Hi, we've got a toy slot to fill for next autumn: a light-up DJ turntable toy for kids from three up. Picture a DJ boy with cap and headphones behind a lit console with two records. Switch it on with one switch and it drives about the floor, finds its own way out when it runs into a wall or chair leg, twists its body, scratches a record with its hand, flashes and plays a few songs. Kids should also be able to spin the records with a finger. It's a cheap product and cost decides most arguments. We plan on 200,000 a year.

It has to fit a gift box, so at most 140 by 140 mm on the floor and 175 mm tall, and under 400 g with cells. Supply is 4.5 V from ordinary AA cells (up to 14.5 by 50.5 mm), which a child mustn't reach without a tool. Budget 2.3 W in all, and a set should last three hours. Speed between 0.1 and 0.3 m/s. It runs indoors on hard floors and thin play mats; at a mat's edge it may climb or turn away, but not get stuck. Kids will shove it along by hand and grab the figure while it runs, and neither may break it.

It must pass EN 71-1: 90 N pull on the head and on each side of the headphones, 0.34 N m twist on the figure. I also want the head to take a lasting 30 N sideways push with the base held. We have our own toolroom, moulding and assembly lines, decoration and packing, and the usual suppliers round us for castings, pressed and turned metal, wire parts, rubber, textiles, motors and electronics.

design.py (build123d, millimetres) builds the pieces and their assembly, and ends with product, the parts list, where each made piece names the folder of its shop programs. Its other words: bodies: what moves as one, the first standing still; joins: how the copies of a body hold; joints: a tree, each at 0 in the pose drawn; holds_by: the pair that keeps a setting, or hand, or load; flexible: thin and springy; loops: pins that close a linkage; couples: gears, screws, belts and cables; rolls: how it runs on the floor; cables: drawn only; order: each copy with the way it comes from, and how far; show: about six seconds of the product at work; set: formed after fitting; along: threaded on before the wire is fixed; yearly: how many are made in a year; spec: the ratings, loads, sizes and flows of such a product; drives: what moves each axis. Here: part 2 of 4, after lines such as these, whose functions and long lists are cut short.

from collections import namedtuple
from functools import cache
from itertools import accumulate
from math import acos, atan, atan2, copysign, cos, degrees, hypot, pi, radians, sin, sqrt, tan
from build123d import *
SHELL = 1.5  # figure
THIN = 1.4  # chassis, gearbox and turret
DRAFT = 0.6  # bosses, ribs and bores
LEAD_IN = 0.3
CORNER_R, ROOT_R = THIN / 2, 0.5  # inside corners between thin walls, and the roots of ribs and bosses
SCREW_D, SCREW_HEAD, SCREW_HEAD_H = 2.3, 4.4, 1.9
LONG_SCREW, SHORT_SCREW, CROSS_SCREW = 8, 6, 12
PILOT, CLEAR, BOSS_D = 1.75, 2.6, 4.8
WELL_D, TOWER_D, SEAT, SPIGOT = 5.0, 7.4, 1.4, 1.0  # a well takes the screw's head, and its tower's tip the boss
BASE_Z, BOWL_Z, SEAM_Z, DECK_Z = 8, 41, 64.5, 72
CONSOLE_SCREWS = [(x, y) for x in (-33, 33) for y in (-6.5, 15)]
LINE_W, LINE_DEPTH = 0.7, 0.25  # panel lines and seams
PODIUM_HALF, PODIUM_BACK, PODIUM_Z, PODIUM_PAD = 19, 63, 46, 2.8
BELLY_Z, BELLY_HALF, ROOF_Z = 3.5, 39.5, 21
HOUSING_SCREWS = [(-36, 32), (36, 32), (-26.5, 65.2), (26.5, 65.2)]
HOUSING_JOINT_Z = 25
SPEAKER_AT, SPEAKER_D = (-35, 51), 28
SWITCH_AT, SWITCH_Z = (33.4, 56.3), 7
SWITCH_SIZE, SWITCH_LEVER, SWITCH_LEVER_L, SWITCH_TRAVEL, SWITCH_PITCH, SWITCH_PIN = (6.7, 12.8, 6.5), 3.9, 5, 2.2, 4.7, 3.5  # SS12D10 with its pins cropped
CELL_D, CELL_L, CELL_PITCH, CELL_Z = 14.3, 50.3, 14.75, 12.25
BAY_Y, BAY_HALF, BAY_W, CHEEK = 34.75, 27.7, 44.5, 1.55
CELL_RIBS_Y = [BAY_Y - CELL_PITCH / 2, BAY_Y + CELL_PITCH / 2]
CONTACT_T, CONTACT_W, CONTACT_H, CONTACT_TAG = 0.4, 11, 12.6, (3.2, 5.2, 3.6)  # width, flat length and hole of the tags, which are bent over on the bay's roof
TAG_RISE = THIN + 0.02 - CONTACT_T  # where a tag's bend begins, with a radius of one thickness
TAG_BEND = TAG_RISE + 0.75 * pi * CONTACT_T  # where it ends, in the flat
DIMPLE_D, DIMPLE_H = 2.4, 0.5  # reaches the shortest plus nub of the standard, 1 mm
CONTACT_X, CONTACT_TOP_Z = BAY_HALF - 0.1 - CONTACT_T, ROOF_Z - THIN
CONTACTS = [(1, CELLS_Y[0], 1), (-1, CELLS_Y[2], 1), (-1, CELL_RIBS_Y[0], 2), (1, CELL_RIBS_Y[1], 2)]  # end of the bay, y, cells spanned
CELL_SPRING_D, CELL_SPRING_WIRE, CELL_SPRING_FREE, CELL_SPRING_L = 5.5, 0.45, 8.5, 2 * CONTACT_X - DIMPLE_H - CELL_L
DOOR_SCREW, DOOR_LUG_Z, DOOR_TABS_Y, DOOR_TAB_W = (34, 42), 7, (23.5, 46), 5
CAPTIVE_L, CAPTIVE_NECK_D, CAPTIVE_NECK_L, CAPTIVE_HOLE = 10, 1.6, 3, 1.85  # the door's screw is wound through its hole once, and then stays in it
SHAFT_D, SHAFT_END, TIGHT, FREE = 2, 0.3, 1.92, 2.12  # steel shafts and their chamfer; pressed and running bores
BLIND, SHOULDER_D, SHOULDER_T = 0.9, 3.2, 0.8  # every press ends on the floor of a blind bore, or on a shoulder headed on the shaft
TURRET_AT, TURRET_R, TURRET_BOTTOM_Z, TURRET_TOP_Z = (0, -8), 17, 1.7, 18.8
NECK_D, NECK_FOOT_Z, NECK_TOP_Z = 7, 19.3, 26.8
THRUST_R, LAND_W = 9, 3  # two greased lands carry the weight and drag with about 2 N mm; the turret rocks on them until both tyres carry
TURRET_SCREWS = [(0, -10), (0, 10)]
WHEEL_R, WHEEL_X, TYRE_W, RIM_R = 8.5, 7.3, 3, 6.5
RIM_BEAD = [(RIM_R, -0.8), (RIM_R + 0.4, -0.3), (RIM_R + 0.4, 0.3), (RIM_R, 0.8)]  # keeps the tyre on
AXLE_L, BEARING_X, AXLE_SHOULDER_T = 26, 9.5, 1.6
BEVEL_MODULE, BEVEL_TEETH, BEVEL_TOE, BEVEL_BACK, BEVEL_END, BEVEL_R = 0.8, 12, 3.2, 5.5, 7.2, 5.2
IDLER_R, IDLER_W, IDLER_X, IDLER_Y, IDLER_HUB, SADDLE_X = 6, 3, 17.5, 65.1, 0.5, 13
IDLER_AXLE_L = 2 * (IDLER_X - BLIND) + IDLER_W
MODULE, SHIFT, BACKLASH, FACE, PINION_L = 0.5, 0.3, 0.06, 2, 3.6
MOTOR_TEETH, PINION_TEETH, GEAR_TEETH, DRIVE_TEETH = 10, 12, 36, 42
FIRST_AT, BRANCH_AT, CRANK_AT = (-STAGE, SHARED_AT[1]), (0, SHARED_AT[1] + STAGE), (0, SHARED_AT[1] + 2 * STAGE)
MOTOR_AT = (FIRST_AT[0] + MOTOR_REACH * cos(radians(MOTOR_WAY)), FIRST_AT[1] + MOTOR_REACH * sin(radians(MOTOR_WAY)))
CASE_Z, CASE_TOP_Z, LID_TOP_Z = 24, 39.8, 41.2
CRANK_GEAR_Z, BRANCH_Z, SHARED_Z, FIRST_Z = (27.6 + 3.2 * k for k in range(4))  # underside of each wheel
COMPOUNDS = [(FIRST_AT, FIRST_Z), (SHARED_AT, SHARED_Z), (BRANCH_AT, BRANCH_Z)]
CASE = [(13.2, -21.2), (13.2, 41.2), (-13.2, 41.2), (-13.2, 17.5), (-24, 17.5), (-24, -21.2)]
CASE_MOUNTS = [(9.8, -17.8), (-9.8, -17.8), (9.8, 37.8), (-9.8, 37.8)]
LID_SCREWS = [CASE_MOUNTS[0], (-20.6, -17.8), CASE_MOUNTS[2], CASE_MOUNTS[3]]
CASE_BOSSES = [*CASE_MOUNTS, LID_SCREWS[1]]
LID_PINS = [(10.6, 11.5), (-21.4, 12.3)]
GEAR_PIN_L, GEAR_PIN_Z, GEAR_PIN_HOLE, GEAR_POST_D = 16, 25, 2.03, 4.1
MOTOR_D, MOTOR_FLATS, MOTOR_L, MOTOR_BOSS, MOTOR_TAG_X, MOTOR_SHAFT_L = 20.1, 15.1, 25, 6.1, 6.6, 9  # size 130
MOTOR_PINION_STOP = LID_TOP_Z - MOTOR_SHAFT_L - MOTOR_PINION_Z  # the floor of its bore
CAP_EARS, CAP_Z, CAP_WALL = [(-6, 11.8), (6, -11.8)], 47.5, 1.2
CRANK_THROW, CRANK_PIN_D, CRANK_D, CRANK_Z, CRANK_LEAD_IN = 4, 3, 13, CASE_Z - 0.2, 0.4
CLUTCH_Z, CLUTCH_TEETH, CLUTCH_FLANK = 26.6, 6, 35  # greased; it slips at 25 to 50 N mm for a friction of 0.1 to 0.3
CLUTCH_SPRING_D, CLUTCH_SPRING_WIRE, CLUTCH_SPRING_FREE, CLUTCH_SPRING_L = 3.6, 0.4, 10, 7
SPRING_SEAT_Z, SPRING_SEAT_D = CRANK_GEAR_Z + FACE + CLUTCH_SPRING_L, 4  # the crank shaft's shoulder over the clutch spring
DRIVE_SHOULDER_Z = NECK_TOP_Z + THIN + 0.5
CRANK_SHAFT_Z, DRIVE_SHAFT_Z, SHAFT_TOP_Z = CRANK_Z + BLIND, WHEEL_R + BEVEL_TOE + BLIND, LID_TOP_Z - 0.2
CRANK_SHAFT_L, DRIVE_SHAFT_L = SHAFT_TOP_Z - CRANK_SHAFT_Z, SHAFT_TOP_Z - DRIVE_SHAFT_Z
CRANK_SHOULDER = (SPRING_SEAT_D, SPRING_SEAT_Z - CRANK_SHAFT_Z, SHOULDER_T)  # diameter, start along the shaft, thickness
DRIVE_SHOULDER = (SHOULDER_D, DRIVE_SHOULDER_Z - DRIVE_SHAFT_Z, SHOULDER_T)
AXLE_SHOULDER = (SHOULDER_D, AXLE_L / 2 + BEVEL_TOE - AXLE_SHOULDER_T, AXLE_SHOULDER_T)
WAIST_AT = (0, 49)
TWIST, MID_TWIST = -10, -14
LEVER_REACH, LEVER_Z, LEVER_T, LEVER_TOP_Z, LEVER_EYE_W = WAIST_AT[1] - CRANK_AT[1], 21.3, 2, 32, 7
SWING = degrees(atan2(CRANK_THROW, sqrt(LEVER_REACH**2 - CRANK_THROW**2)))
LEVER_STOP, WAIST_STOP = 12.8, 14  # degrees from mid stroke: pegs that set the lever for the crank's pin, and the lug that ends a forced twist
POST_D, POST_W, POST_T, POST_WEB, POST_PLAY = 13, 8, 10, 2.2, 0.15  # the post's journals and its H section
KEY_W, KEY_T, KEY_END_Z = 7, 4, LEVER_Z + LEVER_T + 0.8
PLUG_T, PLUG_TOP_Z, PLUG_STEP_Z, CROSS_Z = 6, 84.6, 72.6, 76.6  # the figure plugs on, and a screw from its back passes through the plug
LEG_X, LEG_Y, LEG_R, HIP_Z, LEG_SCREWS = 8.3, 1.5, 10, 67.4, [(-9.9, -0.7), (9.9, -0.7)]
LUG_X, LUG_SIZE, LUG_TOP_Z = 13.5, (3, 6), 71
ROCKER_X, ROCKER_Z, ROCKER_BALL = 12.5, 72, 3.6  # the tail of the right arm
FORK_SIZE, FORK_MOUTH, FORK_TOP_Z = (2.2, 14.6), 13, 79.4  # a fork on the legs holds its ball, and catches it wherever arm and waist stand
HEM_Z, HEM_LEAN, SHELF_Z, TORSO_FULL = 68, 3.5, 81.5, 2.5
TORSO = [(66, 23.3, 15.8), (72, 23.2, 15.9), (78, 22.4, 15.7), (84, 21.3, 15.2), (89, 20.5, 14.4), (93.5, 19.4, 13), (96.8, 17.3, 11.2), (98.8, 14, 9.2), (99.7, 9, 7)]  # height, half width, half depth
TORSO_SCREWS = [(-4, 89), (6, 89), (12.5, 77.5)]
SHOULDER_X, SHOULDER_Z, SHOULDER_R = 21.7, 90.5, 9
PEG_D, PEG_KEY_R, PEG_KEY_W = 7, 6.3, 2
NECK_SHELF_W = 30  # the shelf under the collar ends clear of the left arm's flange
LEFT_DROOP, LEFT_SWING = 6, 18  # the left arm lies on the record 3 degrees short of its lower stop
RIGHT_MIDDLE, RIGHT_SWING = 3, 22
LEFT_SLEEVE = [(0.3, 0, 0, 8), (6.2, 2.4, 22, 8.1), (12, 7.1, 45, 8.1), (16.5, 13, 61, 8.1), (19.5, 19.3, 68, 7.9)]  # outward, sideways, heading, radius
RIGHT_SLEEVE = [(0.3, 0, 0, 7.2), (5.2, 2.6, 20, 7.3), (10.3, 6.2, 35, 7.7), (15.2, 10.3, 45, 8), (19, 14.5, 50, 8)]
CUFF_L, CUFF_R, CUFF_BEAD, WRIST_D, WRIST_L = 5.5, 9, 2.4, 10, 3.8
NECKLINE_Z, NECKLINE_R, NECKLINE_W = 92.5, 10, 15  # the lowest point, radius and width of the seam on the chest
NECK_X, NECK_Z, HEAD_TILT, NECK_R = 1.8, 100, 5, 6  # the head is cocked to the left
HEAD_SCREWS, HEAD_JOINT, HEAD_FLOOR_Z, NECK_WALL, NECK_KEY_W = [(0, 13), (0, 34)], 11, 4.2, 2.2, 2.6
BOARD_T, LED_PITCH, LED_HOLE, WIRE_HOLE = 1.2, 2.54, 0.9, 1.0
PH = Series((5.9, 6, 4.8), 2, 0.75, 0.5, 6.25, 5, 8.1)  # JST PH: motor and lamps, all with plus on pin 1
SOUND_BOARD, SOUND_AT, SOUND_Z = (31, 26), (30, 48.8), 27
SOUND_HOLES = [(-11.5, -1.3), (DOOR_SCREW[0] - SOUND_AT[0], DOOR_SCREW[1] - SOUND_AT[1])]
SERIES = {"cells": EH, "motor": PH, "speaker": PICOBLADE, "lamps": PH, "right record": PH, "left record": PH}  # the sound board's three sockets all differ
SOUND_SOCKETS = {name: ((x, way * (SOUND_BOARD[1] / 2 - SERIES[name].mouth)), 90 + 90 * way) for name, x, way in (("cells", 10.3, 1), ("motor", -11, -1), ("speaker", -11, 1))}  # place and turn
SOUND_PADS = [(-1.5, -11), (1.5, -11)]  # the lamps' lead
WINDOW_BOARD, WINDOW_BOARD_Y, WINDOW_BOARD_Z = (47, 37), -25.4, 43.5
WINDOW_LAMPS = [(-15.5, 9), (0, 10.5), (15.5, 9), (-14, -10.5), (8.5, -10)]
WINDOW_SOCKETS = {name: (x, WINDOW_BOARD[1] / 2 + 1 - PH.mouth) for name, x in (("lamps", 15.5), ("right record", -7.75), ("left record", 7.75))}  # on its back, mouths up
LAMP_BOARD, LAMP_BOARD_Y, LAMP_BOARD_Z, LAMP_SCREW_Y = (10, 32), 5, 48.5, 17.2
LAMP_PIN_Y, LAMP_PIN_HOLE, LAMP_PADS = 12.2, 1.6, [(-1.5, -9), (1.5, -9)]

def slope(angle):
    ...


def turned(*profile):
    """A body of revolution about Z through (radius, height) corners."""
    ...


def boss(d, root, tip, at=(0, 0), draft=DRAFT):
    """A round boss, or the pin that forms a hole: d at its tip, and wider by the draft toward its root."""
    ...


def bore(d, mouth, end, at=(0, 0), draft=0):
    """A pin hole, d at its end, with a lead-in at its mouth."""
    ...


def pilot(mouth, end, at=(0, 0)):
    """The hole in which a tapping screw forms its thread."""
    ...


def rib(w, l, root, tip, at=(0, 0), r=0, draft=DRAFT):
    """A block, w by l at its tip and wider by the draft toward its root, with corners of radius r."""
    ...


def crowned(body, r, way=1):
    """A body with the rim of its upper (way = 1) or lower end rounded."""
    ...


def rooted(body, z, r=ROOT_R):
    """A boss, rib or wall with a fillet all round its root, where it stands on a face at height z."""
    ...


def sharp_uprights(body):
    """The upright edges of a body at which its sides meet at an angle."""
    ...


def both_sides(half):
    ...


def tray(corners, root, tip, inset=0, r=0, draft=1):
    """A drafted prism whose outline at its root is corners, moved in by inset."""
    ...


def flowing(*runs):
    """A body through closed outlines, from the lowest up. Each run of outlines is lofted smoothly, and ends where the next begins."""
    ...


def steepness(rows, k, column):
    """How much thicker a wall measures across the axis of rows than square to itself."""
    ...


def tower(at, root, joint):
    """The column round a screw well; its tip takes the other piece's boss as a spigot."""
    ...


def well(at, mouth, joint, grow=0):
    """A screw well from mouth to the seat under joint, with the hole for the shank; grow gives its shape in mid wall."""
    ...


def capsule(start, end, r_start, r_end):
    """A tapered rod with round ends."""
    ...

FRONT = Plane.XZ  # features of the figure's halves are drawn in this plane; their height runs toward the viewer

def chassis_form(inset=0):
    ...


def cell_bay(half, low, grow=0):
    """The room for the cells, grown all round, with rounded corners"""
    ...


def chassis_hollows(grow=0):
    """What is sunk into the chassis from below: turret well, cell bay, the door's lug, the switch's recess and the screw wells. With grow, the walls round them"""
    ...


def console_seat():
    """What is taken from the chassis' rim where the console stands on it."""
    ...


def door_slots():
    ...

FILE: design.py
def make_chassis():
    floor, ceiling = BELLY_Z + THIN, ROOF_Z - THIN
    with BuildPart() as chassis:
        add(chassis_form())
        add(chassis_form(THIN), mode=Mode.SUBTRACT)
        add(console_seat(), mode=Mode.SUBTRACT)
        add(chassis_hollows(THIN))
        add(rib(15, 2.4, floor - 0.5, ceiling, (0, BAY_Y - BAY_W / 2 - THIN - 0.6)))  # joins the turret's well to the bay
        for at in HOUSING_SCREWS:
            add(rooted(tower(at, floor - 0.5, HOUSING_JOINT_Z), floor))
        add(boss(BOSS_D, DOOR_LUG_Z + 1, SOUND_Z, DOOR_SCREW))  # takes the door's screw from below, and one of the sound board's from above
        add(chassis_hollows(), mode=Mode.SUBTRACT)
        add(pilot(DOOR_LUG_Z, DOOR_LUG_Z + CAPTIVE_L - 0.3, DOOR_SCREW), mode=Mode.SUBTRACT)
        for at in HOUSING_SCREWS:
            add(well(at, BELLY_Z, HOUSING_JOINT_Z), mode=Mode.SUBTRACT)
        for at, z in [*((at, CASE_Z) for at in CASE_MOUNTS), *((at, BASE_Z) for at in CONSOLE_SCREWS)]:
            add(boss(CLEAR, z - SEAT, z, at, draft=0), mode=Mode.SUBTRACT)
        add(bore(NECK_D + 3.3, ROOF_Z, ceiling, TURRET_AT), mode=Mode.SUBTRACT)
        for end in (-1, 1):  # cheeks at the ends of the bay, in which the contacts slide
            add(rib(3, BAY_W + 0.6, ceiling + 0.2, floor, (end * (BAY_HALF - 1.2), BAY_Y)) - cell_bay(BAY_HALF - CHEEK, 0))
        for y in CELL_RIBS_Y:
            add(rooted(rib(2 * BAY_HALF - 12, 1.1, ceiling, CELL_Z + 3, (0, y), draft=2), ceiling))
        for end, y, cells in CONTACTS:
            wide = CONTACT_W + (cells - 1) * CELL_PITCH
            add(rib(CONTACT_T + 0.1, wide + 0.2, BELLY_Z, ceiling, (end * (CONTACT_X + CONTACT_T / 2 + 0.05), y)), mode=Mode.SUBTRACT)
            add(rib(3, wide - 2, BELLY_Z, ceiling, (end * (CONTACT_X - 1.3), y)), mode=Mode.SUBTRACT)
            for across, _ in dimples(cells):
                add(rib(1.2, CONTACT_TAG[0] + 0.4, ceiling, ROOF_Z, (end * (CONTACT_X - 0.1), y + across), draft=0), mode=Mode.SUBTRACT)
        add(door_slots(), mode=Mode.SUBTRACT)
        for y in DOOR_TABS_Y:  # flats for the door's tabs
            add(rib(2, DOOR_TAB_W + 0.5, floor + 1, floor, (-BAY_HALF - THIN - 1, y)), mode=Mode.SUBTRACT)
        with Locations(SWITCH_AT):
            add(rib(SWITCH_SIZE[0] + 2.5, SWITCH_SIZE[1] + 2.5, SWITCH_Z, SWITCH_Z + 4))
            add(rib(SWITCH_SIZE[0] + 0.2, SWITCH_SIZE[1] + 0.2, SWITCH_Z + 4, SWITCH_Z), mode=Mode.SUBTRACT)
            add(rib(SWITCH_LEVER + 0.8, SWITCH_LEVER + SWITCH_TRAVEL + 1, SWITCH_Z - THIN, SWITCH_Z), mode=Mode.SUBTRACT)
        for side in (-1, 1):
            add(rib(IDLER_W + 1.6, 2 * IDLER_R + 0.4, floor + CORNER_R, BELLY_Z, (side * IDLER_X, IDLER_Y)), mode=Mode.SUBTRACT)
            add(rib(3, 5, floor - 0.5, IDLER_R + 0.9, (side * SADDLE_X, IDLER_Y)))
            add(rib(4, SHAFT_D + 0.15, IDLER_R + 1, floor + 0.05, (side * SADDLE_X, IDLER_Y), draft=0), mode=Mode.SUBTRACT)
        add(boss(8, ROOF_Z - 0.5, LEVER_Z, WAIST_AT))
        add(boss(2.6, LEVER_Z, LEVER_Z + 0.9, WAIST_AT, draft=10))
        for side in (-1, 1):  # the lever is laid against one of these pegs, with the crank at its mark, so that the pin meets the slot
            with Locations(Pos(*WAIST_AT) * Rot(0, 0, side * LEVER_STOP)):
                add(boss(2.4, ROOF_Z - 0.5, LEVER_Z + LEVER_T, (side * (LEVER_EYE_W / 2 + 1.25), -LEVER_REACH)))
        with Locations(SOUND_AT):
            add(rooted(boss(BOSS_D, ROOF_Z, SOUND_Z, SOUND_HOLES[0]), ROOF_Z))
            add([pilot(SOUND_Z, ROOF_Z, at) for at in SOUND_HOLES], mode=Mode.SUBTRACT)
    return chassis.part


def make_battery_door():
    floor = BELLY_Z + THIN
    with BuildPart() as door:
        add(rib(2 * BAY_HALF - 0.4, BAY_W - 0.4, BELLY_Z, floor, (0, BAY_Y), r=0.8))
        add(rib(9, 6.5, BELLY_Z, floor, (DOOR_SCREW[0] - 4.5, DOOR_SCREW[1])))
        add(boss(7.2, BELLY_Z, DOOR_LUG_Z, DOOR_SCREW))
        for y in CELL_RIBS_Y:
            add(rooted(rib(2 * BAY_HALF - 12, 1.1, floor, CELL_Z - 3.2, (0, y), draft=2), floor, CORNER_R))
        add([boss(WELL_D, BELLY_Z, DOOR_LUG_Z - SEAT, DOOR_SCREW), boss(CAPTIVE_HOLE, DOOR_LUG_Z - SEAT, DOOR_LUG_Z, DOOR_SCREW, draft=0)], mode=Mode.SUBTRACT)
        for y in DOOR_TABS_Y:
            with BuildSketch(FRONT.offset(-y)):
                with Locations((-BAY_HALF, floor)):
                    Polygon((0.5, -THIN), (0.5, 0), (0.1, THIN), (-3, THIN), (-3.6, 1), (-3.6, 0.1), (-1.3, 0.1), (-1, -THIN), align=None)
            extrude(amount=DOOR_TAB_W / 2, both=True)
    return door.part


def dimples(cells):
    return [((k - (cells - 1) / 2) * CELL_PITCH, CELL_Z - CONTACT_TOP_Z) for k in range(cells)]


def contact_outline(cells):
    """A contact plate in the flat, hanging from its upper edge, with a tag over each cell."""
    half, (tag, tall, _) = (CONTACT_W + (cells - 1) * CELL_PITCH) / 2, CONTACT_TAG
    x = dimples(cells)[-1][0]
    return both_sides([(half, -CONTACT_H), (half, -0.8), (half - 0.8, 0), (x + tag / 2, 0), (x + tag / 2, tall), *([(x - tag / 2, tall), (x - tag / 2, 0)] if x else [])])


def contact_blank(cells):
    with BuildPart() as plate:
        with BuildSketch() as outline:
            Polygon(*contact_outline(cells), align=None)
            fillet(outline.vertices(), CONTACT_T / 2)
            if cells == 1:
                with Locations((0, CONTACT_TAG[2])):
                    Circle(WIRE_HOLE / 2, mode=Mode.SUBTRACT)
        extrude(amount=CONTACT_T)
        for at in dimples(cells):
            add(boss(DIMPLE_D, CONTACT_T, CONTACT_T + DIMPLE_H, at, draft=45))
            add(boss(DIMPLE_D, 0, DIMPLE_H, at, draft=45), mode=Mode.SUBTRACT)
    return plate.part


def contact(cells):
    """A contact as set: its tags pass through the bay's roof, and are bent over on it."""
    t, blank = CONTACT_T, contact_blank(cells)
    with BuildPart() as tags:
        add(blank)
        split(bisect_by=Plane((0, TAG_BEND, 0), z_dir=(0, 1, 0)), keep=Keep.TOP)
    with BuildPart() as plate:
        add(blank)
        split(bisect_by=Plane((0, TAG_RISE, 0), z_dir=(0, 1, 0)), keep=Keep.BOTTOM)
        for x, _ in dimples(cells):
            with BuildSketch(Plane((x, TAG_RISE, t / 2), x_dir=(1, 0, 0), z_dir=(0, 1, 0))):
                Rectangle(CONTACT_TAG[0], t)
            revolve(axis=Axis((0, TAG_RISE, 2 * t), (1, 0, 0)), revolution_arc=90)
        add(Pos(0, TAG_RISE + 2 * t, 2 * t - TAG_BEND) * Rot(90, 0, 0) * tags.part)
    return plate.part


def make_end_contact():
    return contact(1)


def make_bridge_contact():
    return contact(2)


def coil(d, wire, length):
    with BuildPart() as spring:
        with BuildSketch():
            Circle(d / 2)
            Circle(d / 2 - wire, mode=Mode.SUBTRACT)
        extrude(amount=length)
    return spring.part


def make_cell_spring():
    return coil(CELL_SPRING_D, CELL_SPRING_WIRE, CELL_SPRING_L)


# Gearbox, turret and waist drive


def flank(teeth, module, shift, radii):
    """(radius, half angle of the tooth) along an involute flank of 20 degrees."""
    pitch, involute = module * teeth / 2, lambda angle: tan(angle) - angle
    base = pitch * cos(radians(20))
    half = (module * (pi / 2 + 2 * shift * slope(20)) - BACKLASH) / (2 * pitch) + involute(radians(20))
    return [(r, half - involute(acos(min(base / r, 1)))) for r in radii]


def toothed(teeth, points):
    """A ring of teeth, the first on +X, from (radius, half angle) at the root, at the foot of the flank, on it, and at the tip."""
    at = lambda k, point, side: Vector(point[0] * cos(2 * pi * k / teeth + side * point[1]), point[0] * sin(2 * pi * k / teeth + side * point[1]))
    root, *curve = points
    edges = []
    for k in range(teeth):
        for side in (-1, 1):
            edges.append(Edge.make_three_point_arc(*(at(k, point, side) for point in curve)))
            if curve[0][0] > root[0]:
                edges.append(Edge.make_line(at(k, root, side), at(k, curve[0], side)))
        edges += [Edge.make_line(at(k, curve[2], -1), at(k, curve[2], 1)), Edge.make_line(at(k, root, 1), at(k + 1, root, -1))]
    return Face(Wire(edges))


def spur(teeth, shift, low, high, addendum=1):
    pitch = MODULE * teeth / 2
    root, tip = pitch + MODULE * (shift - 1.25), pitch + MODULE * (shift + addendum)
    foot = max(root, pitch * cos(radians(20)))
    with BuildPart() as gear:
        with BuildSketch(Plane.XY.offset(low)):
            add(toothed(teeth, flank(teeth, MODULE, shift, (root, foot, (foot + tip) / 2, tip))))
        extrude(amount=high - low)
    return gear.part


def make_motor_pinion():
    with BuildPart() as pinion:
        add(spur(MOTOR_TEETH, SHIFT, 0, PINION_L - 0.4, 1 - SHIFT))
        add(boss(SHAFT_D + 2 * BLIND, 0, MOTOR_PINION_STOP - BLIND))
        add(bore(SHAFT_D - 0.04, PINION_L - 0.4, MOTOR_PINION_STOP), mode=Mode.SUBTRACT)
    return pinion.part


def make_compound_gear():
    with BuildPart() as gear:
        add(spur(GEAR_TEETH, -SHIFT, 0, FACE))
        add(spur(PINION_TEETH, SHIFT, -PINION_L, 0, 0.9))
        add(bore(FREE, -PINION_L, FACE), mode=Mode.SUBTRACT)
    return gear.part


def make_drive_gear():
    foot = DRIVE_SHOULDER_Z + SHOULDER_T - BRANCH_Z
    with BuildPart() as gear:
        add(spur(DRIVE_TEETH, -SHIFT, 0, FACE))
        add(boss(BOSS_D, 0, foot))
        add(bore(TIGHT, foot, FACE), mode=Mode.SUBTRACT)
    return gear.part


def clutch_teeth(high):
    """Radial ridges on the crank, whose flanks lift the gear against its spring."""
    with BuildPart() as tooth:
        with BuildSketch(Plane.YZ.offset(3.2)):
            Polygon(*both_sides([(1.5, 0), (1.5 - high / slope(CLUTCH_FLANK), high)]), align=None)
        extrude(amount=3.6)
    return [Rot(0, 0, 360 * k / CLUTCH_TEETH) * tooth.part for k in range(CLUTCH_TEETH)]


def make_crank_gear():
    foot = CLUTCH_Z - CRANK_GEAR_Z
    with BuildPart() as gear:
        add(spur(GEAR_TEETH, -SHIFT, 0, FACE))
        add(turned((3.5, 0), (3.6, foot), (6.4, foot), (6.5, 0)))
        add([Pos(0, 0, foot) * tooth for tooth in clutch_teeth(0.9)], mode=Mode.SUBTRACT)
        add(bore(FREE, 0, FACE), mode=Mode.SUBTRACT)
    return gear.part


def make_crank():
    floor = CASE_Z + THIN
    with BuildPart() as crank:
        add(turned((0, CRANK_Z), (CRANK_D / 2 - LEAD_IN, CRANK_Z), (CRANK_D / 2, CRANK_Z + LEAD_IN), (CRANK_D / 2, floor), (CRANK_D / 2 + 1, floor), (CRANK_D / 2 + 1, CLUTCH_Z), (0, CLUTCH_Z)))
        add(boss(GEAR_POST_D, CLUTCH_Z, CRANK_GEAR_Z - 0.2))
        add([Pos(0, 0, CLUTCH_Z) * tooth for tooth in clutch_teeth(0.75)])
        add(boss(CRANK_PIN_D, CASE_Z, LEVER_Z + 0.2, (CRANK_THROW, 0), draft=0))
        chamfer(crank.edges().sort_by(Axis.Z)[0], CRANK_LEAD_IN)
        add(bore(TIGHT, CRANK_GEAR_Z - 0.2, CRANK_SHAFT_Z), mode=Mode.SUBTRACT)
    return crank.part


def make_clutch_spring():
    return coil(CLUTCH_SPRING_D, CLUTCH_SPRING_WIRE, CLUTCH_SPRING_L)


def shaft(length, shoulder=None, d=SHAFT_D):
    with BuildPart() as rod:
        Cylinder(d / 2, length, align=(Align.CENTER, Align.CENTER, Align.MIN))
        chamfer(rod.edges().filter_by(GeomType.CIRCLE), SHAFT_END)
        if shoulder:
            across, start, thick = shoulder
            add(boss(across, start, start + thick, draft=0))
    return rod.part


def make_crank_shaft():  # knurled where the crank sits
    return shaft(CRANK_SHAFT_L, CRANK_SHOULDER)


def make_drive_shaft():  # knurled where its gears sit
    return shaft(DRIVE_SHAFT_L, DRIVE_SHOULDER)


def make_drive_axle():  # knurled where the wheels sit
    return shaft(AXLE_L, AXLE_SHOULDER)


def make_idler_axle():  # knurled where the wheels sit
    return shaft(IDLER_AXLE_L)


def case_form(inset=0):
    return tray(CASE, CASE_TOP_Z + bool(inset), CASE_Z + inset, inset - bool(inset) * slope(DRAFT), r=3 - inset, draft=DRAFT)


def case_sockets():
    """What is sunk into the gearbox from below: the turret's bearing, the mark for the crank's dead centre, and the pilots that core out the corners, four of them for the mounting screws."""
    mark = Pos(*CRANK_AT) * Rot(0, 0, SWING) * rib(2.4, 0.8, CASE_Z, CASE_Z + LINE_DEPTH, (CRANK_D / 2 + 2.4, 0), draft=10)
    return [bore(NECK_D + 0.25, NECK_FOOT_Z, NECK_TOP_Z + 0.2, TURRET_AT, DRAFT), mark, *(pilot(CASE_Z, CASE_Z + LONG_SCREW - 0.7, at) for at in CASE_BOSSES)]


def make_gearbox_case():
    floor = CASE_Z + THIN
    with BuildPart() as room:
        add(case_form(THIN))
        for d, places in ((BOSS_D - 0.2, CASE_BOSSES), (3, LID_PINS)):
            add([boss(d, floor, CASE_TOP_Z + 1, at) for at in places], mode=Mode.SUBTRACT)
        fillet(sharp_uprights(room.part), CORNER_R + 0.1)
    with BuildPart() as case:
        add(crowned(case_form(), THIN, -1))
        add(crowned(room.part, CORNER_R, -1), mode=Mode.SUBTRACT)
        add(rooted(boss(NECK_D + 3, CASE_Z, NECK_FOOT_Z, TURRET_AT), CASE_Z, CORNER_R))
        add(rooted(boss(NECK_D + 3, floor, NECK_TOP_Z + THIN + 0.2, TURRET_AT), floor, CORNER_R))
        for at in LID_PINS:
            add(boss(1.9, CASE_TOP_Z, LID_TOP_Z, at, draft=2))
        for at, z in COMPOUNDS:
            add(rooted(boss(GEAR_POST_D, floor, z - PINION_L - 0.05, at), floor))
            add(bore(GEAR_PIN_HOLE, z - PINION_L - 0.05, GEAR_PIN_Z, at, DRAFT), mode=Mode.SUBTRACT)
        add(case_sockets(), mode=Mode.SUBTRACT)
        add([pilot(CASE_TOP_Z, CASE_TOP_Z - LONG_SCREW + 0.7, at) for at in CASE_BOSSES], mode=Mode.SUBTRACT)
        add([bore(FREE, NECK_TOP_Z + THIN + 0.2, NECK_TOP_Z, TURRET_AT), bore(CRANK_D + 0.2, floor, CASE_Z, CRANK_AT)], mode=Mode.SUBTRACT)
    return case.part


def motor_seat(grow, root, tip):
    """A drafted body of the motor can's section, grown all round, with rounded corners."""
    with BuildPart() as seat:
        add(boss(MOTOR_D + 2 * grow, root, tip))
        add(rib(40, MOTOR_FLATS + 2 * grow, root, tip), mode=Mode.INTERSECT)
        fillet(sharp_uprights(seat.part), CORNER_R + grow)
    return seat.part


def make_gearbox_lid():
    collar = motor_seat(CAP_WALL + 0.1, CASE_TOP_Z, CAP_Z - 0.2)
    with BuildPart() as root:
        add(Pos(*MOTOR_AT) * rooted(collar, LID_TOP_Z, CORNER_R))
        add(tray(CASE, CASE_TOP_Z, CAP_Z, r=3), mode=Mode.INTERSECT)
    with BuildPart() as lid:
        add([tray(CASE, CASE_TOP_Z, LID_TOP_Z, r=3), root.part])
        with Locations(MOTOR_AT):
            add(collar)
            for at in CAP_EARS:
                add(rooted(boss(BOSS_D, LID_TOP_Z, CAP_Z, at), LID_TOP_Z))
                add(rib(2.2, 2, LID_TOP_Z, CAP_Z - 0.4, (0.95 * at[0], copysign(MOTOR_FLATS / 2 + 1.5, at[1]))))  # ties the boss to the motor's collar
                add(pilot(CAP_Z, LID_TOP_Z, at), mode=Mode.SUBTRACT)
            add(crowned(motor_seat(0.08, CAP_Z, LID_TOP_Z), CORNER_R, -1), mode=Mode.SUBTRACT)
            add(bore(MOTOR_BOSS + 0.15, LID_TOP_Z, CASE_TOP_Z), mode=Mode.SUBTRACT)
        for at, z in COMPOUNDS:  # blind sockets shut the gear pins in
            post = boss(GEAR_POST_D, CASE_TOP_Z, z + FACE + 0.3, at)
            add([rooted(post, CASE_TOP_Z) if z < FIRST_Z else post, boss(GEAR_POST_D - 0.3, LID_TOP_Z, LID_TOP_Z + 1.2, at)])
            add(bore(GEAR_PIN_HOLE, z + FACE + 0.3, GEAR_PIN_Z + GEAR_PIN_L + 0.25, at, DRAFT), mode=Mode.SUBTRACT)
        for at, z in ((TURRET_AT, BRANCH_Z + FACE + 0.4), (CRANK_AT, SPRING_SEAT_Z + SHOULDER_T + 0.3)):
            add(rooted(boss(GEAR_POST_D, CASE_TOP_Z, z, at), CASE_TOP_Z))
            add(bore(FREE, z, LID_TOP_Z, at, DRAFT), mode=Mode.SUBTRACT)
        add([boss(CLEAR, LID_TOP_Z, CASE_TOP_Z, at, draft=0) for at in LID_SCREWS], mode=Mode.SUBTRACT)
        add([bore(2.15, CASE_TOP_Z, LID_TOP_Z, at) for at in LID_PINS], mode=Mode.SUBTRACT)
    return lid.part


def motor_vents():
    """The openings in the motor's cap that leave both round sides of the can bare."""
    return rib(MOTOR_D + 3.6, 10.5, CAP_Z - 1, LID_TOP_Z + MOTOR_L - 3, draft=3.2)


def make_motor_cap():
    top = LID_TOP_Z + MOTOR_L + 0.1
    hood = crowned(motor_seat(CAP_WALL + 0.1, CAP_Z, top + CAP_WALL), 1.5 * CAP_WALL)
    with BuildPart() as ears:
        with BuildSketch(Plane.XY.offset(CAP_Z)):
            for x, y in CAP_EARS:
                SlotCenterPoint((0.8 * x, 0.8 * y), (x, y), BOSS_D + 1)
        extrude(amount=THIN + ROOT_R + 0.1)
        add(rib(40, 40, CAP_Z + THIN, top, draft=0) - rooted(hood, CAP_Z + THIN), mode=Mode.SUBTRACT)
    with BuildPart() as cap:
        add([hood, ears.part])
        add([boss(CLEAR, CAP_Z + THIN, CAP_Z, at, draft=0) for at in CAP_EARS], mode=Mode.SUBTRACT)
        add([crowned(motor_seat(0.08, CAP_Z, top), CAP_WALL / 2), motor_vents()], mode=Mode.SUBTRACT)
        add(rib(2 * MOTOR_TAG_X + 2.4, MOTOR_BOSS + 0.6, top + CAP_WALL, top, r=2), mode=Mode.SUBTRACT)
    return cap.part


def bevel_teeth():
    """A mitre gear about Z, with the apex of its cone at the origin; the flanks are those of its back cone's spur gear."""
    cone = BEVEL_MODULE * BEVEL_TEETH / sqrt(2)
    virtual = BEVEL_TEETH * sqrt(2)
    foot, tip = cone * cos(radians(20)), cone + BEVEL_MODULE
    points = flank(virtual, BEVEL_MODULE, 0, (cone - 1.25 * BEVEL_MODULE, foot, (foot + tip) / 2, tip))
    with BuildPart() as gear:
        for z in (BEVEL_TOE, BEVEL_BACK):
            with BuildSketch(Plane.XY.offset(z)):
                add(toothed(BEVEL_TEETH, [(z * tan(pi / 4 + atan(r / cone - 1)), half * sqrt(2)) for r, half in points]))
        loft(ruled=True)
        add(boss(2 * BEVEL_R, BEVEL_BACK, BEVEL_TOE), mode=Mode.INTERSECT)
    return gear.part


def make_bevel_gear():
    with BuildPart() as gear:
        add(bevel_teeth())
        add(boss(BOSS_D + 0.4, BEVEL_BACK, BEVEL_END))
        add(bore(TIGHT, BEVEL_END, BEVEL_TOE + BLIND), mode=Mode.SUBTRACT)
    return gear.part

def turret_half(end):
    """A round shell from the axle's level to end, with the two half bearings of the axle."""
    way = 1 if end > WHEEL_R else -1
    inner = end - way * (THIN - 0.1)
    with BuildPart() as half:
        add(crowned(boss(2 * TURRET_R - 0.4, WHEEL_R, end, draft=1), 2 if way > 0 else 1, way))
        add(crowned(boss(2 * (TURRET_R - THIN) - 0.3, WHEEL_R, inner, draft=1), CORNER_R, way), mode=Mode.SUBTRACT)
        for side in (-1, 1):
            add(rooted(rib(3.4, 4, inner, WHEEL_R, (side * (BEARING_X + 1.7), 0)), inner))
        add(Pos(0, 0, WHEEL_R) * (Plane.YZ * boss(FREE + 0.05, -AXLE_L / 2 - 0.3, AXLE_L / 2 + 0.3, draft=0)), mode=Mode.SUBTRACT)
    return half.part


def make_turret():
    ceiling = TURRET_TOP_Z - THIN + 0.1
    with BuildPart() as lands:  # ahead of the neck and behind it
        add(turned((THRUST_R - 0.7, TURRET_TOP_Z), (THRUST_R + 0.7, TURRET_TOP_Z), (THRUST_R + 0.5, ROOF_Z - THIN), (THRUST_R - 0.5, ROOF_Z - THIN)))
        add(rib(LAND_W, 2 * TURRET_R, TURRET_TOP_Z - 1, ROOF_Z), mode=Mode.INTERSECT)
    with BuildPart() as turret:
        add(turret_half(TURRET_TOP_Z))
        add(lands.part)
        add(rooted(boss(NECK_D, TURRET_TOP_Z, NECK_TOP_Z - 0.3), TURRET_TOP_Z))
        chamfer(turret.edges().sort_by(Axis.Z)[-1], LEAD_IN)
        add(rooted(boss(BOSS_D + 0.4, ceiling, WHEEL_R + BEVEL_END + 0.2), ceiling))
        add([bore(FREE + 0.05, WHEEL_R + BEVEL_END + 0.2, NECK_FOOT_Z), boss(NECK_D - 3, NECK_TOP_Z, NECK_FOOT_Z)], mode=Mode.SUBTRACT)
        for at in TURRET_SCREWS:
            add(rooted(boss(BOSS_D, ceiling, WHEEL_R, at), ceiling))
            add(pilot(WHEEL_R, ceiling - 0.5, at), mode=Mode.SUBTRACT)
    return turret.part


def wheel_slots(grow=0):
    return [rib(TYRE_W + 1 + grow, 2 * WHEEL_R - 1.8 + grow, TURRET_BOTTOM_Z + THIN + ROOT_R, TURRET_BOTTOM_Z, (side * (WHEEL_X - 0.05), 0)) for side in (-1, 1)]


def make_turret_cover():
    floor = TURRET_BOTTOM_Z + THIN - 0.1
    with BuildPart() as cover:
        add(turret_half(TURRET_BOTTOM_Z))
        for at in TURRET_SCREWS:
            add(rooted(tower(at, floor, WHEEL_R), floor))
            add(well(at, TURRET_BOTTOM_Z, WHEEL_R), mode=Mode.SUBTRACT)
        add(wheel_slots(), mode=Mode.SUBTRACT)
    return cover.part


def wheel(hub):
    """A dished wheel about Z, at its place from the axle's middle; its hub reaches in to hub."""
    inner, outer, end = WHEEL_X - TYRE_W / 2, WHEEL_X + TYRE_W / 2, BEARING_X - 0.15
    rim = [(RIM_R, inner), *((r, WHEEL_X + z) for r, z in RIM_BEAD), (RIM_R, outer - LEAD_IN), (RIM_R - LEAD_IN, outer), (RIM_R - 1.2, outer)]
    return turned((0, hub), (2.1, hub), (2.25, inner), *rim, (RIM_R - 1.3, inner + 1.2), (2.25, inner + 1.2), (2.15, end), (0, end))


def make_drive_wheel():
    with BuildPart() as body:
        add([wheel(BEVEL_BACK), bevel_teeth()])
        add(boss(2 * BEVEL_R + 0.1, WHEEL_X - TYRE_W / 2, BEVEL_BACK))
        add(bore(TIGHT, BEVEL_TOE, BEARING_X), mode=Mode.SUBTRACT)
    return body.part


def make_plain_wheel():
    hub = AXLE_SHOULDER_T - BEVEL_TOE
    with BuildPart() as body:
        add(wheel(hub))
        add([bore(FREE, hub, BEVEL_TOE, draft=DRAFT), boss(TIGHT, BEVEL_TOE, BEARING_X, draft=0)], mode=Mode.SUBTRACT)
    return body.part


def make_tyre():  # as moulded, 3 % under its rim
    with BuildPart() as tyre:
        Cylinder(WHEEL_R, TYRE_W)
        fillet(tyre.edges().filter_by(GeomType.CIRCLE), 1.2)
        rim = [(0, -TYRE_W), (RIM_R, -TYRE_W), *RIM_BEAD, (RIM_R, TYRE_W), (0, TYRE_W)]
        add(turned(*((0.97 * r, z) for r, z in rim)), mode=Mode.SUBTRACT)
    return tyre.part


def make_idler_wheel():
    with BuildPart() as body:
        Cylinder(IDLER_R, IDLER_W)
        fillet(body.edges().filter_by(GeomType.CIRCLE), 1)
        for way in (-1, 1):
            add(turned((2.5, way * IDLER_W / 2), (2.6, way * 0.7), (IDLER_R - 1.6, way * 0.7), (IDLER_R - 1.5, way * IDLER_W / 2)), mode=Mode.SUBTRACT)
        add(boss(BOSS_D - 0.4, -IDLER_W / 2, -IDLER_W / 2 - IDLER_HUB))
        add(bore(TIGHT, -IDLER_W / 2 - IDLER_HUB, IDLER_W / 2 - BLIND), mode=Mode.SUBTRACT)
    return body.part


def make_lever():
    top, travel = LEVER_Z + LEVER_T, 2 * CRANK_THROW + 0.6
    key = (KEY_W + POST_PLAY, KEY_T + POST_PLAY)
    with BuildPart() as lever:
        with BuildSketch(Plane.XY.offset(LEVER_Z)):
            Circle(KEY_W / 2 + 2.6)
            with Locations((0, -LEVER_REACH / 2)):
                Rectangle(5.6, LEVER_REACH)
            with Locations((0, -LEVER_REACH)):
                SlotCenterToCenter(travel, LEVER_EYE_W, rotation=90)
                SlotCenterToCenter(travel, CRANK_PIN_D + 0.2, rotation=90, mode=Mode.SUBTRACT)
        extrude(amount=LEVER_T)
        chamfer(lever.faces().sort_by(Axis.Z)[-1].inner_wires()[0].edges(), CRANK_LEAD_IN)
        with Locations(Rot(0, 0, MID_TWIST)):
            add(rib(key[0] + 3.2, key[1] + 3.2, top, LEVER_TOP_Z, r=1.8))
            add([rib(*key, LEVER_TOP_Z, top + 0.2), rib(*key, LEVER_TOP_Z, LEVER_TOP_Z - 0.8, draft=35)], mode=Mode.SUBTRACT)
        add(boss(3.2, LEVER_Z, LEVER_Z + 1.1, draft=10), mode=Mode.SUBTRACT)
    return lever.part


def make_post():
    r, x, y, collar = POST_D / 2, POST_W / 2, POST_T / 2, PODIUM_Z - 3.2
    key = [(KEY_W / 2 - LEAD_IN, KEY_END_Z), (KEY_W / 2, KEY_END_Z + LEAD_IN), (KEY_W / 2, LEVER_TOP_Z), (x, LEVER_TOP_Z)]
    with BuildPart() as side_view:
        with BuildSketch(Plane.YZ):
            Polygon(*both_sides([(KEY_T / 2 - LEAD_IN, KEY_END_Z - 0.1), (KEY_T / 2, KEY_END_Z + LEAD_IN), (KEY_T / 2, LEVER_TOP_Z), (y, LEVER_TOP_Z + 0.1), (y, PLUG_STEP_Z - 1.7),
                                 (PLUG_T / 2, PLUG_STEP_Z), (PLUG_T / 2, PLUG_TOP_Z - 1), (PLUG_T / 2 - 0.6, PLUG_TOP_Z + 0.1)]), align=None)
        extrude(amount=POST_W, both=True)
    with BuildPart() as post:
        for way in (-1, 1):
            add(FRONT * tray(both_sides([*key, (x, PLUG_TOP_Z - 1.4), (x - 0.8, PLUG_TOP_Z)]), 0, way * (y + 1), draft=DRAFT))
        add(side_view.part, mode=Mode.INTERSECT)
        add(turned((0, collar - 1.45), (r + 0.8, collar - 1.3), (r + 0.8, collar - 0.05), (r, collar), (r, PODIUM_Z - 0.45), (r - LEAD_IN, PODIUM_Z - 0.15), (0, PODIUM_Z)))
        add(turned((0, HIP_Z - 2.3), (r, HIP_Z - 2.15), (r, HEM_Z - 0.4), (r - LEAD_IN, HEM_Z - 0.1), (0, HEM_Z + 0.05)))
        for low, high in ((LEVER_TOP_Z + 2, collar + 0.6), (PODIUM_Z + 0.2, 54.5), (56.5, HIP_Z - 2.5), (HEM_Z + 0.3, CROSS_Z - 3), (CROSS_Z + 3, PLUG_TOP_Z - 1.8)):
            for way in (-1, 1):
                add(FRONT * rib(POST_W - 2 * POST_WEB, high - low, way * (r + 1), way * POST_WEB / 2, (0, (low + high) / 2), r=0.6, draft=1), mode=Mode.SUBTRACT)
        add([FRONT * boss(CLEAR + 0.2, way * y, 0, (0, CROSS_Z)) for way in (-1, 1)], mode=Mode.SUBTRACT)
    return post.part


# Boards, bare; their leaded parts and wires go through these holes


def led_legs(at):
    return [(at[0] + side * LED_PITCH / 2, at[1]) for side in (-1, 1)]


def socket_pins(series, at):
    return [(at[0] + side * series.pitch / 2, at[1]) for side in (-1, 1)]


def board(size, middle, holes):
    with BuildPart() as plate:
        with BuildSketch():
            with Locations(middle):
                Rectangle(*size)
            for at, d in holes:
                with Locations(at):
                    Circle(d / 2, mode=Mode.SUBTRACT)
        extrude(amount=BOARD_T)
    return plate.part


def make_sound_board():
    return board(SOUND_BOARD, (0, 0), [*((at, CLEAR) for at in SOUND_HOLES), *((at, WIRE_HOLE) for at in SOUND_PADS), *((pin, SERIES[name].hole) for name, (at, _) in SOUND_SOCKETS.items() for pin in socket_pins(SERIES[name], at))])


def make_window_board():
    return board(WINDOW_BOARD, (0, 0), [*((leg, LED_HOLE) for at in WINDOW_LAMPS for leg in led_legs(at)), *((pin, PH.hole) for at in WINDOW_SOCKETS.values() for pin in socket_pins(PH, at))])


def make_lamp_board():
    return board(LAMP_BOARD, (0, LAMP_BOARD_Y), [((0, LAMP_SCREW_Y), CLEAR), ((0, LAMP_PIN_Y), LAMP_PIN_HOLE), *((leg, LED_HOLE) for leg in led_legs((0, 0))), *((at, WIRE_HOLE) for at in LAMP_PADS)])


# Bought parts


def tapping_screw(length):
    r, head = SCREW_D / 2, SCREW_HEAD / 2
    with BuildPart() as screw:
        add(turned((0, -length), (0.25, -length), (r, 1.8 - length), (r, 0), (head, 0), (head, 1.1), (head - 0.75, SCREW_HEAD_H), (0, SCREW_HEAD_H)))
        with Locations((0, 0, SCREW_HEAD_H)):
            Box(2.2, 0.5, 2, mode=Mode.SUBTRACT)
            Box(0.5, 2.2, 2, mode=Mode.SUBTRACT)
    return screw.part


def make_door_screw():
    with BuildPart() as screw:
        add(tapping_screw(CAPTIVE_L))
        add(turned((CAPTIVE_NECK_D / 2, -CAPTIVE_NECK_L), (SCREW_D, -CAPTIVE_NECK_L), (SCREW_D, 0), (CAPTIVE_NECK_D / 2, 0)), mode=Mode.SUBTRACT)
    return screw.part


def make_cell():
    r = CELL_D / 2
    return turned((0, 0), (r - 0.4, 0), (r, 0.5), (r, CELL_L - 1.7), (r - 0.4, CELL_L - 1.2), (2.55, CELL_L - 1.2), (2.55, CELL_L), (0, CELL_L))


def make_motor():
    with BuildPart() as motor:
        for less, top, length in ((0, 0, MOTOR_L - 5), (1, 5 - MOTOR_L, 5)):
            with BuildSketch(Plane.XY.offset(top)):
                Circle((MOTOR_D - less) / 2)
                Rectangle(MOTOR_D + 1, MOTOR_FLATS - less, mode=Mode.INTERSECT)
            extrude(amount=-length)
        fillet(motor.faces().sort_by(Axis.Z)[-1].edges(), 0.9)
        add([boss(MOTOR_BOSS, 0, 1.6, draft=0), boss(MOTOR_BOSS, -MOTOR_L, -MOTOR_L - 1.5, draft=0)])
        add(boss(SHAFT_D + 0.04, -2.6, 1.6, draft=0), mode=Mode.SUBTRACT)
        for side in (-1, 1):
            add(rib(0.4, 2, -MOTOR_L, -MOTOR_L - 3, (side * MOTOR_TAG_X, 0), draft=0))
    return motor.part


def make_motor_shaft():
    return turned((0, -2.5), (SHAFT_D / 2, -2.5), (SHAFT_D / 2, MOTOR_SHAFT_L - 0.2), (SHAFT_D / 2 - 0.2, MOTOR_SHAFT_L), (0, MOTOR_SHAFT_L))


def make_speaker():
    r = SPEAKER_D / 2
    with BuildPart() as basket:
        add(turned((0, -5), (6.3, -5), (6.75, -4.5), (6.75, -3.1), (11.4, -3.1), (11.7, -1.1), (r, -1.1), (r, 0), (r - 2, 0), (r - 2, -0.6), (r - 2.8, -0.6), (11, -2.6), (0, -2.6)))
        with PolarLocations(8.9, 6):
            Cylinder(1.1, 10, mode=Mode.SUBTRACT)
        add(rib(3.6, 5, -3, -3.9, (8.9, 0), draft=0))  # terminals
    return basket.part


def make_speaker_cone():
    r = SPEAKER_D / 2 - 2.02
    line = [(0, -0.8), (2.4, -1.1), (4.9, -2), (9.2, -0.6), (r, -0.6)]
    return turned(*line, *((x, z + 0.25) for x, z in reversed(line)))


def make_switch():
    w, l, h = SWITCH_SIZE
    with BuildPart() as body:
        Box(w, l, h, align=(Align.CENTER, Align.CENTER, Align.MIN))
        Box(SWITCH_LEVER + 0.2, SWITCH_LEVER + SWITCH_TRAVEL + 0.2, 2, mode=Mode.SUBTRACT)
        for y in (-SWITCH_PITCH, 0, SWITCH_PITCH):
            add(rib(1.2, 0.7, h, h + SWITCH_PIN, (0, y), draft=0))
    return body.part


def make_switch_lever():
    return rib(SWITCH_LEVER, SWITCH_LEVER, 0.95, -SWITCH_LEVER_L, (0, -SWITCH_TRAVEL / 2), draft=0)


def make_led():
    with BuildPart() as led:
        add(boss(5, 0, 8.6, draft=0))
        fillet(led.edges().sort_by(Axis.Z)[-1], 2.4)
        add(boss(5.8, 0, 1, draft=0))
        add([boss(0.6, 0, -BOARD_T - 1, at, draft=0) for at in led_legs((0, 0))])
    return led.part


def plug_nose(series, play=0):
    """The keyed part of a plug that enters its socket; both lie on the board at z = 0, and the mouth looks toward -Y."""
    w, _, h = series.size
    with BuildPart() as nose:
        with BuildSketch(FRONT.offset(series.mouth)):
            with Locations((0, h / 2)):
                Rectangle(w - 1.2 + play, h - 1.4 + play)
            with Locations((0, h - 0.5)):
                Rectangle(1.2 + play, 1)
        extrude(amount=-series.nose)
    return nose.part


def contact_pins(series):
    return [FRONT * boss(series.pin, -series.pin / 2, series.mouth - 1, at, draft=0) for at in socket_pins(series, (0, series.size[2] / 2))]


def make_socket(series=PH):
    w, l, h = series.size
    with BuildPart() as socket:
        add(rib(w, l, 0, h, (0, l / 2 - series.mouth), draft=0))
        add(plug_nose(series, 0.1), mode=Mode.SUBTRACT)
        add(contact_pins(series))
        add([boss(series.pin - 0.05, h / 2, -BOARD_T - 1, at, draft=0) for at in socket_pins(series, (0, 0))])
    return socket.part


def make_plug(series=PH):
    w, _, h = series.size
    with BuildPart() as plug:
        add(plug_nose(series))
        add(rib(w - 0.1, series.end - series.mouth, 0.15, h - 0.15, (0, -(series.end + series.mouth) / 2), draft=0))
        add(contact_pins(series), mode=Mode.SUBTRACT)
    return plug.part


# Figure

SIDEWAYS = Plane.YZ  # features about the shoulder axis are drawn in this plane; their height runs along +x


def legs_form(inset=0):
    low = PODIUM_Z - bool(inset)
    with BuildPart() as form:
        for side in (-1, 1):
            add(boss(2 * (LEG_R - 0.8 - inset), low, HIP_Z - inset, (side * LEG_X, LEG_Y), draft=2))
        add(boss(POST_D + 4 - 2 * inset, low, HIP_Z - inset, draft=2))
        for side in (-1, 1):
            add(capsule((side * LEG_X, -4, PODIUM_Z), (side * (LEG_X + 0.8), -11.5, PODIUM_Z), 7 - inset, 6.8 - inset))
        split(bisect_by=Plane.XY.offset(low), keep=Keep.TOP)
    return form.part


def make_legs():
    half = ROCKER_BALL / 2 + 0.075
    with BuildPart() as notch:
        with BuildSketch(SIDEWAYS):
            Polygon(*both_sides([(half - 0.03, ROCKER_Z - ROCKER_BALL / 2 - 0.6), (half + 0.01, ROCKER_Z + 0.9), (FORK_MOUTH / 2, FORK_TOP_Z)]), align=None)
        extrude(amount=FORK_SIZE[0], both=True)
    with BuildPart() as legs:
        add(legs_form())
        add(legs_form(SHELL), mode=Mode.SUBTRACT)
        add(boss(POST_D + 3, HIP_Z - 1, HIP_Z - 3))
        add(bore(POST_D + 0.25, HIP_Z - 3, HIP_Z), mode=Mode.SUBTRACT)
        with Locations(*LEG_SCREWS):
            add(boss(BOSS_D, HIP_Z - 1, PODIUM_Z - 0.5))
            add(pilot(PODIUM_Z - 0.5, PODIUM_Z + 6.5), mode=Mode.SUBTRACT)
            add(boss(2.4, HIP_Z, PODIUM_Z + 8), mode=Mode.SUBTRACT)
        with Locations(Rot(0, 0, TWIST) * Pos(-ROCKER_X, 0)):
            add(rib(*FORK_SIZE, HIP_Z, FORK_TOP_Z))
            add(notch.part, mode=Mode.SUBTRACT)
        add(rib(*LUG_SIZE, HIP_Z, LUG_TOP_Z, (LUG_X, 0)))
    return legs.part


NECK = Pos(NECK_X, 0, NECK_Z) * Rot(0, HEAD_TILT, 0)  # the head's place on the torso


@cache
def torso_form(inset=0):
    """Sweater with shoulder pads, without its collar; with an inset, the room inside."""
    sections = []
    for k, (z, half, deep) in enumerate(TORSO):
        lean = atan(sqrt(steepness(TORSO, k, 1) ** 2 - 1))
        a, b = half - inset * cos(lean), deep - inset * max(cos(lean), 0.6)
        ring = [Vector(sin(t), cos(t)) / (abs(sin(t)) ** TORSO_FULL + abs(cos(t)) ** TORSO_FULL) ** (1 / TORSO_FULL) for t in (j * pi / 10 for j in range(20))]
        sections.append(Wire([Edge.make_spline([Vector(a * p.X, b * p.Y, z - inset * sin(lean)) for p in ring], periodic=True, parameters=list(range(21)))]))
    x, r = SHOULDER_X - inset, SHOULDER_R - inset
    with BuildPart() as pad:
        add(turned((0, 12), (r - 1.6, 12), (r, x - 4), (r - 0.1, x - 0.2), (0, x)))
        fillet([e for e in pad.edges().filter_by(GeomType.CIRCLE) if e.radius > r - 0.15], max(1.2 - inset, 0.3))
    with BuildPart() as form:
        add(flowing(sections))
        for side in (-1, 1):
            add(Pos(0, 0, SHOULDER_Z) * Rot(0, 90 * side, 0) * Rot(0, 0, 90) * pad.part)
            split(bisect_by=Plane((0, 0, HEM_Z + inset), z_dir=(0, -side * slope(HEM_LEAN), 1)), keep=Keep.TOP)
    return form.part


def keyway_half(swing):
    """Half width of the keyway that ends a shoulder's swing."""
    return PEG_KEY_R * sin(radians(swing / 2)) + PEG_KEY_W / 2 * cos(radians(swing / 2))


def torso_openings():
    """The seats of neck, plug and shoulders with their keyways"""
    x, end, half = (POST_W + POST_PLAY) / 2, PEG_KEY_R + 0.3, keyway_half(RIGHT_SWING)
    with BuildPart() as seats:
        add(NECK * boss(2 * NECK_R + 0.1, 2, -3.5, draft=0))
        for way in (-1, 1):
            for z, deep in ((HEM_Z, POST_T), (SHELF_Z - 1, PLUG_T)):
                add(FRONT * tray(both_sides([(x, z - 1), (x, z + 3.5)]), 0, way * (deep + POST_PLAY) / 2, draft=DRAFT))
        with Locations(Pos(0, 0, SHOULDER_Z)):
            for side in (-1, 1):
                add(SIDEWAYS * boss(PEG_D + 0.25, side * (SHOULDER_X - 2.5), side * (SHOULDER_X + 1), draft=0))
            for way in (-1, 1):
                add(FRONT * rib(3.5, 2 * keyway_half(LEFT_SWING), 0, way * end, (SHOULDER_X - 0.75, 0), draft=3.2))
            keyway = [(side * half + z * slope(RIGHT_MIDDLE), z) for side, z in ((-1, -end), (1, -end), (1, end), (-1, end))]
            add(SIDEWAYS * tray(keyway, -SHOULDER_X - 1, 2.5 - SHOULDER_X, draft=0))
    return seats.part


def hem_window(x, size, middle, swing):
    """The way through the hem for a block that stands on the legs at radius x, and swings to both sides of the angle middle"""
    inner, outer, half = x - size[0] / 2 - 0.5, x + size[0] / 2 + 0.5, size[1] / 2
    first, last = ([Vector(r, side * half).rotate(Axis.Z, middle + side * swing) for r in (inner, outer)] for side in (-1, 1))
    angles = [degrees(atan2(end[1].Y, end[1].X)) for end in (first, last)]
    arc = [Vector(hypot(outer, half) + 0.1, 0).rotate(Axis.Z, 10 * k) for k in range(-9, 9) if angles[0] + 3 < 10 * k < angles[1] - 3]
    corners = [*first, *arc, *reversed(last), Vector(min(first[0].X, last[0].X) - 0.2, 0)]
    return tray([(p.X, p.Y) for p in corners], HEM_Z - 1, HEM_Z + 3.6, draft=0)


def hem_windows():
    """The ends of the lug's window stop the waist; the fork stays clear of its own."""
    return [hem_window(LUG_X, LUG_SIZE, -MID_TWIST, WAIST_STOP), Rot(0, 0, 180) * hem_window(ROCKER_X, FORK_SIZE, TWIST - MID_TWIST, WAIST_STOP + 3)]


def torso_half(way):
    """The front (way = 1) or back (way = -1) of the torso, with its half of the plug's shelves and screw boss, and of the seats for neck and arms."""
    cross, face = (0, CROSS_Z), way * (PLUG_T / 2 + 0.02)
    with BuildPart() as inside:
        add(FRONT * rib(31, 2.2, way * 17, 0, (9, HEM_Z + 1.9)))
        add(FRONT * rib(2 * POST_W, SHELL, way * 17, 0, (0, SHELF_Z + SHELL / 2)))
        add(FRONT * boss(BOSS_D if way > 0 else TOWER_D, way * 17, face, cross))
        add(FRONT * rib(1.2 if way > 0 else 4.4, SHELF_Z - HEM_Z - 2, way * 17, way * (POST_T / 2 + 0.3), (0, (SHELF_Z + HEM_Z + 3) / 2)))
        add(NECK * (FRONT * rib(NECK_SHELF_W, 2, way * 14, 0, (0, -1.7))))  # shelf under the collar
        for at in TORSO_SCREWS:
            add(FRONT * (boss(BOSS_D, 17, 0, at) if way > 0 else tower(at, -17, 0)))
        add(NECK * (FRONT * rib(NECK_KEY_W, 3.6, way * 14, way * (NECK_R - 1.6), (0, -4.4))))  # keeps the head from turning
        add(torso_form(SHELL / 2), mode=Mode.INTERSECT)
    with BuildPart() as collar:
        add(turned((0, -2.3), (NECK_R + 1.6, -2.2), (NECK_R + 3.8, -1.6), (NECK_R + 3.2, 0.6), (0, 0.7)))
        fillet(collar.edges().filter_by(GeomType.CIRCLE).sort_by(Axis.Z)[-1], 1.2)
    with BuildPart() as half:
        add(torso_form())
        add(torso_form(SHELL), mode=Mode.SUBTRACT)
        add(NECK * Rot(0, 0, 90 * way) * collar.part)
        split(bisect_by=FRONT, keep=Keep.TOP if way > 0 else Keep.BOTTOM)
        add(inside.part)
        add([torso_openings(), *hem_windows()], mode=Mode.SUBTRACT)
        add(FRONT * (pilot(face, CROSS_SCREW - 2, cross) if way > 0 else well(cross, -17, face)), mode=Mode.SUBTRACT)
        for at in TORSO_SCREWS:
            add(FRONT * (pilot(0, 11, at) if way > 0 else well(at, -17, 0)), mode=Mode.SUBTRACT)
    return half.part


def make_torso_front():
    with BuildPart() as neckline:
        with BuildSketch(FRONT.offset(5)):
            with Locations((0, NECKLINE_Z + NECKLINE_R)):
                Circle(NECKLINE_R)
                Circle(NECKLINE_R - LINE_W, mode=Mode.SUBTRACT)
            with Locations((0, NECKLINE_Z)):
                Rectangle(NECKLINE_W, NECKLINE_R, mode=Mode.INTERSECT)
        extrude(amount=12)
        add(Pos(0, LINE_DEPTH + 0.1) * torso_form(), mode=Mode.SUBTRACT)
    with BuildPart() as front:
        add(torso_half(1))
        add(neckline.part, mode=Mode.SUBTRACT)
    return front.part


def make_torso_back():
    return torso_half(-1)


def station(x, y, heading, along=0):
    """The plane across a sleeve at one of its rows."""
    way = Vector(cos(radians(heading)), sin(radians(heading)))
    return Plane(Vector(x, y) + way * along, x_dir=(0, 0, 1), z_dir=way)


def sleeve_form(rows, way, inset=0):
    """A sleeve from its shoulder to its cuff, bent in the XY plane; its seam lies on the side away from way."""
    last = len(rows) - 1
    with BuildPart() as cuff:
        r = CUFF_R - inset
        if inset:
            add(turned((0, -0.6), (r - 1.8, -0.5), (r - 0.7, 1.6), (r - 0.7, CUFF_L - inset - 0.7), (0, CUFF_L - inset - 0.5)))
        else:
            with BuildSketch(Plane.XZ):
                with BuildLine():
                    Polyline((r - 2, CUFF_L - 0.2), (0, CUFF_L), (0, -CUFF_BEAD), (r - 2.2, 0.1 - CUFF_BEAD))
                    ThreePointArc((r - 2.2, 0.1 - CUFF_BEAD), (r - 0.3, -CUFF_BEAD / 3), (r - 0.8, 0.6))
                    ThreePointArc((r - 0.8, 0.6), (r - 0.05, 3.2), (r - 2, CUFF_L - 0.2))
                make_face()
            revolve(axis=Axis.Z)
    with BuildPart() as form:
        for k, (x, y, heading, r) in enumerate(rows):
            along = inset - 1 if k == 0 else 0
            with BuildSketch(station(x, y + along * 0.35, heading, along).rotated((0, 0, 0))):
                with Locations(Rot(0, 0, 180 * (way > 0))):
                    Circle(r - inset - 0.3 * (k == last))
        loft()
        for side in (-1, 1):
            split(bisect_by=Plane((rows[0][0] + inset, 0, 0), z_dir=(1, 0, -side * slope(1))), keep=Keep.TOP)
        add(station(*rows[-1][:3]) * Rot(0, 0, 180 * (way > 0) + 30) * cuff.part)
    return form.part


def wrist_socket(rows):
    return station(*rows[-1][:3]) * boss(WRIST_D + 0.1, 2, CUFF_L + 1, draft=0)


def rocker():
    """The tail that hangs from the right arm's peg into the legs' fork, so that the twisting torso rocks the arm"""
    x, reach = ROCKER_X - SHOULDER_X, SHOULDER_Z - ROCKER_Z
    with BuildPart() as tail:
        add(SIDEWAYS * turned((0, x - 3.6), (PEG_D / 2, x - 3.5), (PEG_D / 2, -3), (0, -3)))
        add(Pos(x, 0) * (FRONT * turned((0, 0), (3.2, 0), (2.6, reach - 9), (1.8, reach - 2.5), (1.4, reach), (0, reach))))
        with Locations((x, -reach)):
            Sphere(ROCKER_BALL / 2)
    return tail.part


def sleeve_half(rows, way, *tail):
    """The half of a sleeve over (way = 1) or under its bend's plane, with half of the keyed and flanged shoulder peg."""
    wall = SHELL + 0.15
    with BuildPart() as half:
        add([sleeve_form(rows, way), *tail])
        add(SIDEWAYS * turned((0, -wall - 1.6), (PEG_KEY_R + 0.7, -wall - 1.5), (PEG_KEY_R + 0.7, -wall - 0.2), (PEG_D / 2, -wall - 0.1), (PEG_D / 2, 1), (0, 1)))
        add(SIDEWAYS * rib(2 * PEG_KEY_R, PEG_KEY_W, -wall - 1, 1, draft=0))
        add(sleeve_form(rows, way, SHELL), mode=Mode.SUBTRACT)
        add(wrist_socket(rows), mode=Mode.SUBTRACT)
        split(bisect_by=Plane.XY, keep=Keep.TOP if way > 0 else Keep.BOTTOM)
        for x, y, _, r in (rows[1], rows[3]):  # pins and sockets
            add(boss(4.2 if way > 0 else 3, way * (r - 1), 0, (x, y)))
            if way > 0:
                add(bore(2.1, 0, r - 2, (x, y)), mode=Mode.SUBTRACT)
            else:
                add(boss(1.9, 0, 2.8, (x, y), draft=1))
    return half.part


def make_left_sleeve_lower():
    return sleeve_half(LEFT_SLEEVE, 1)


def make_left_sleeve_upper():
    return sleeve_half(LEFT_SLEEVE, -1)


def make_right_sleeve_back():
    return sleeve_half(RIGHT_SLEEVE, 1, rocker())


def make_right_sleeve_front():
    return sleeve_half(RIGHT_SLEEVE, -1, rocker())
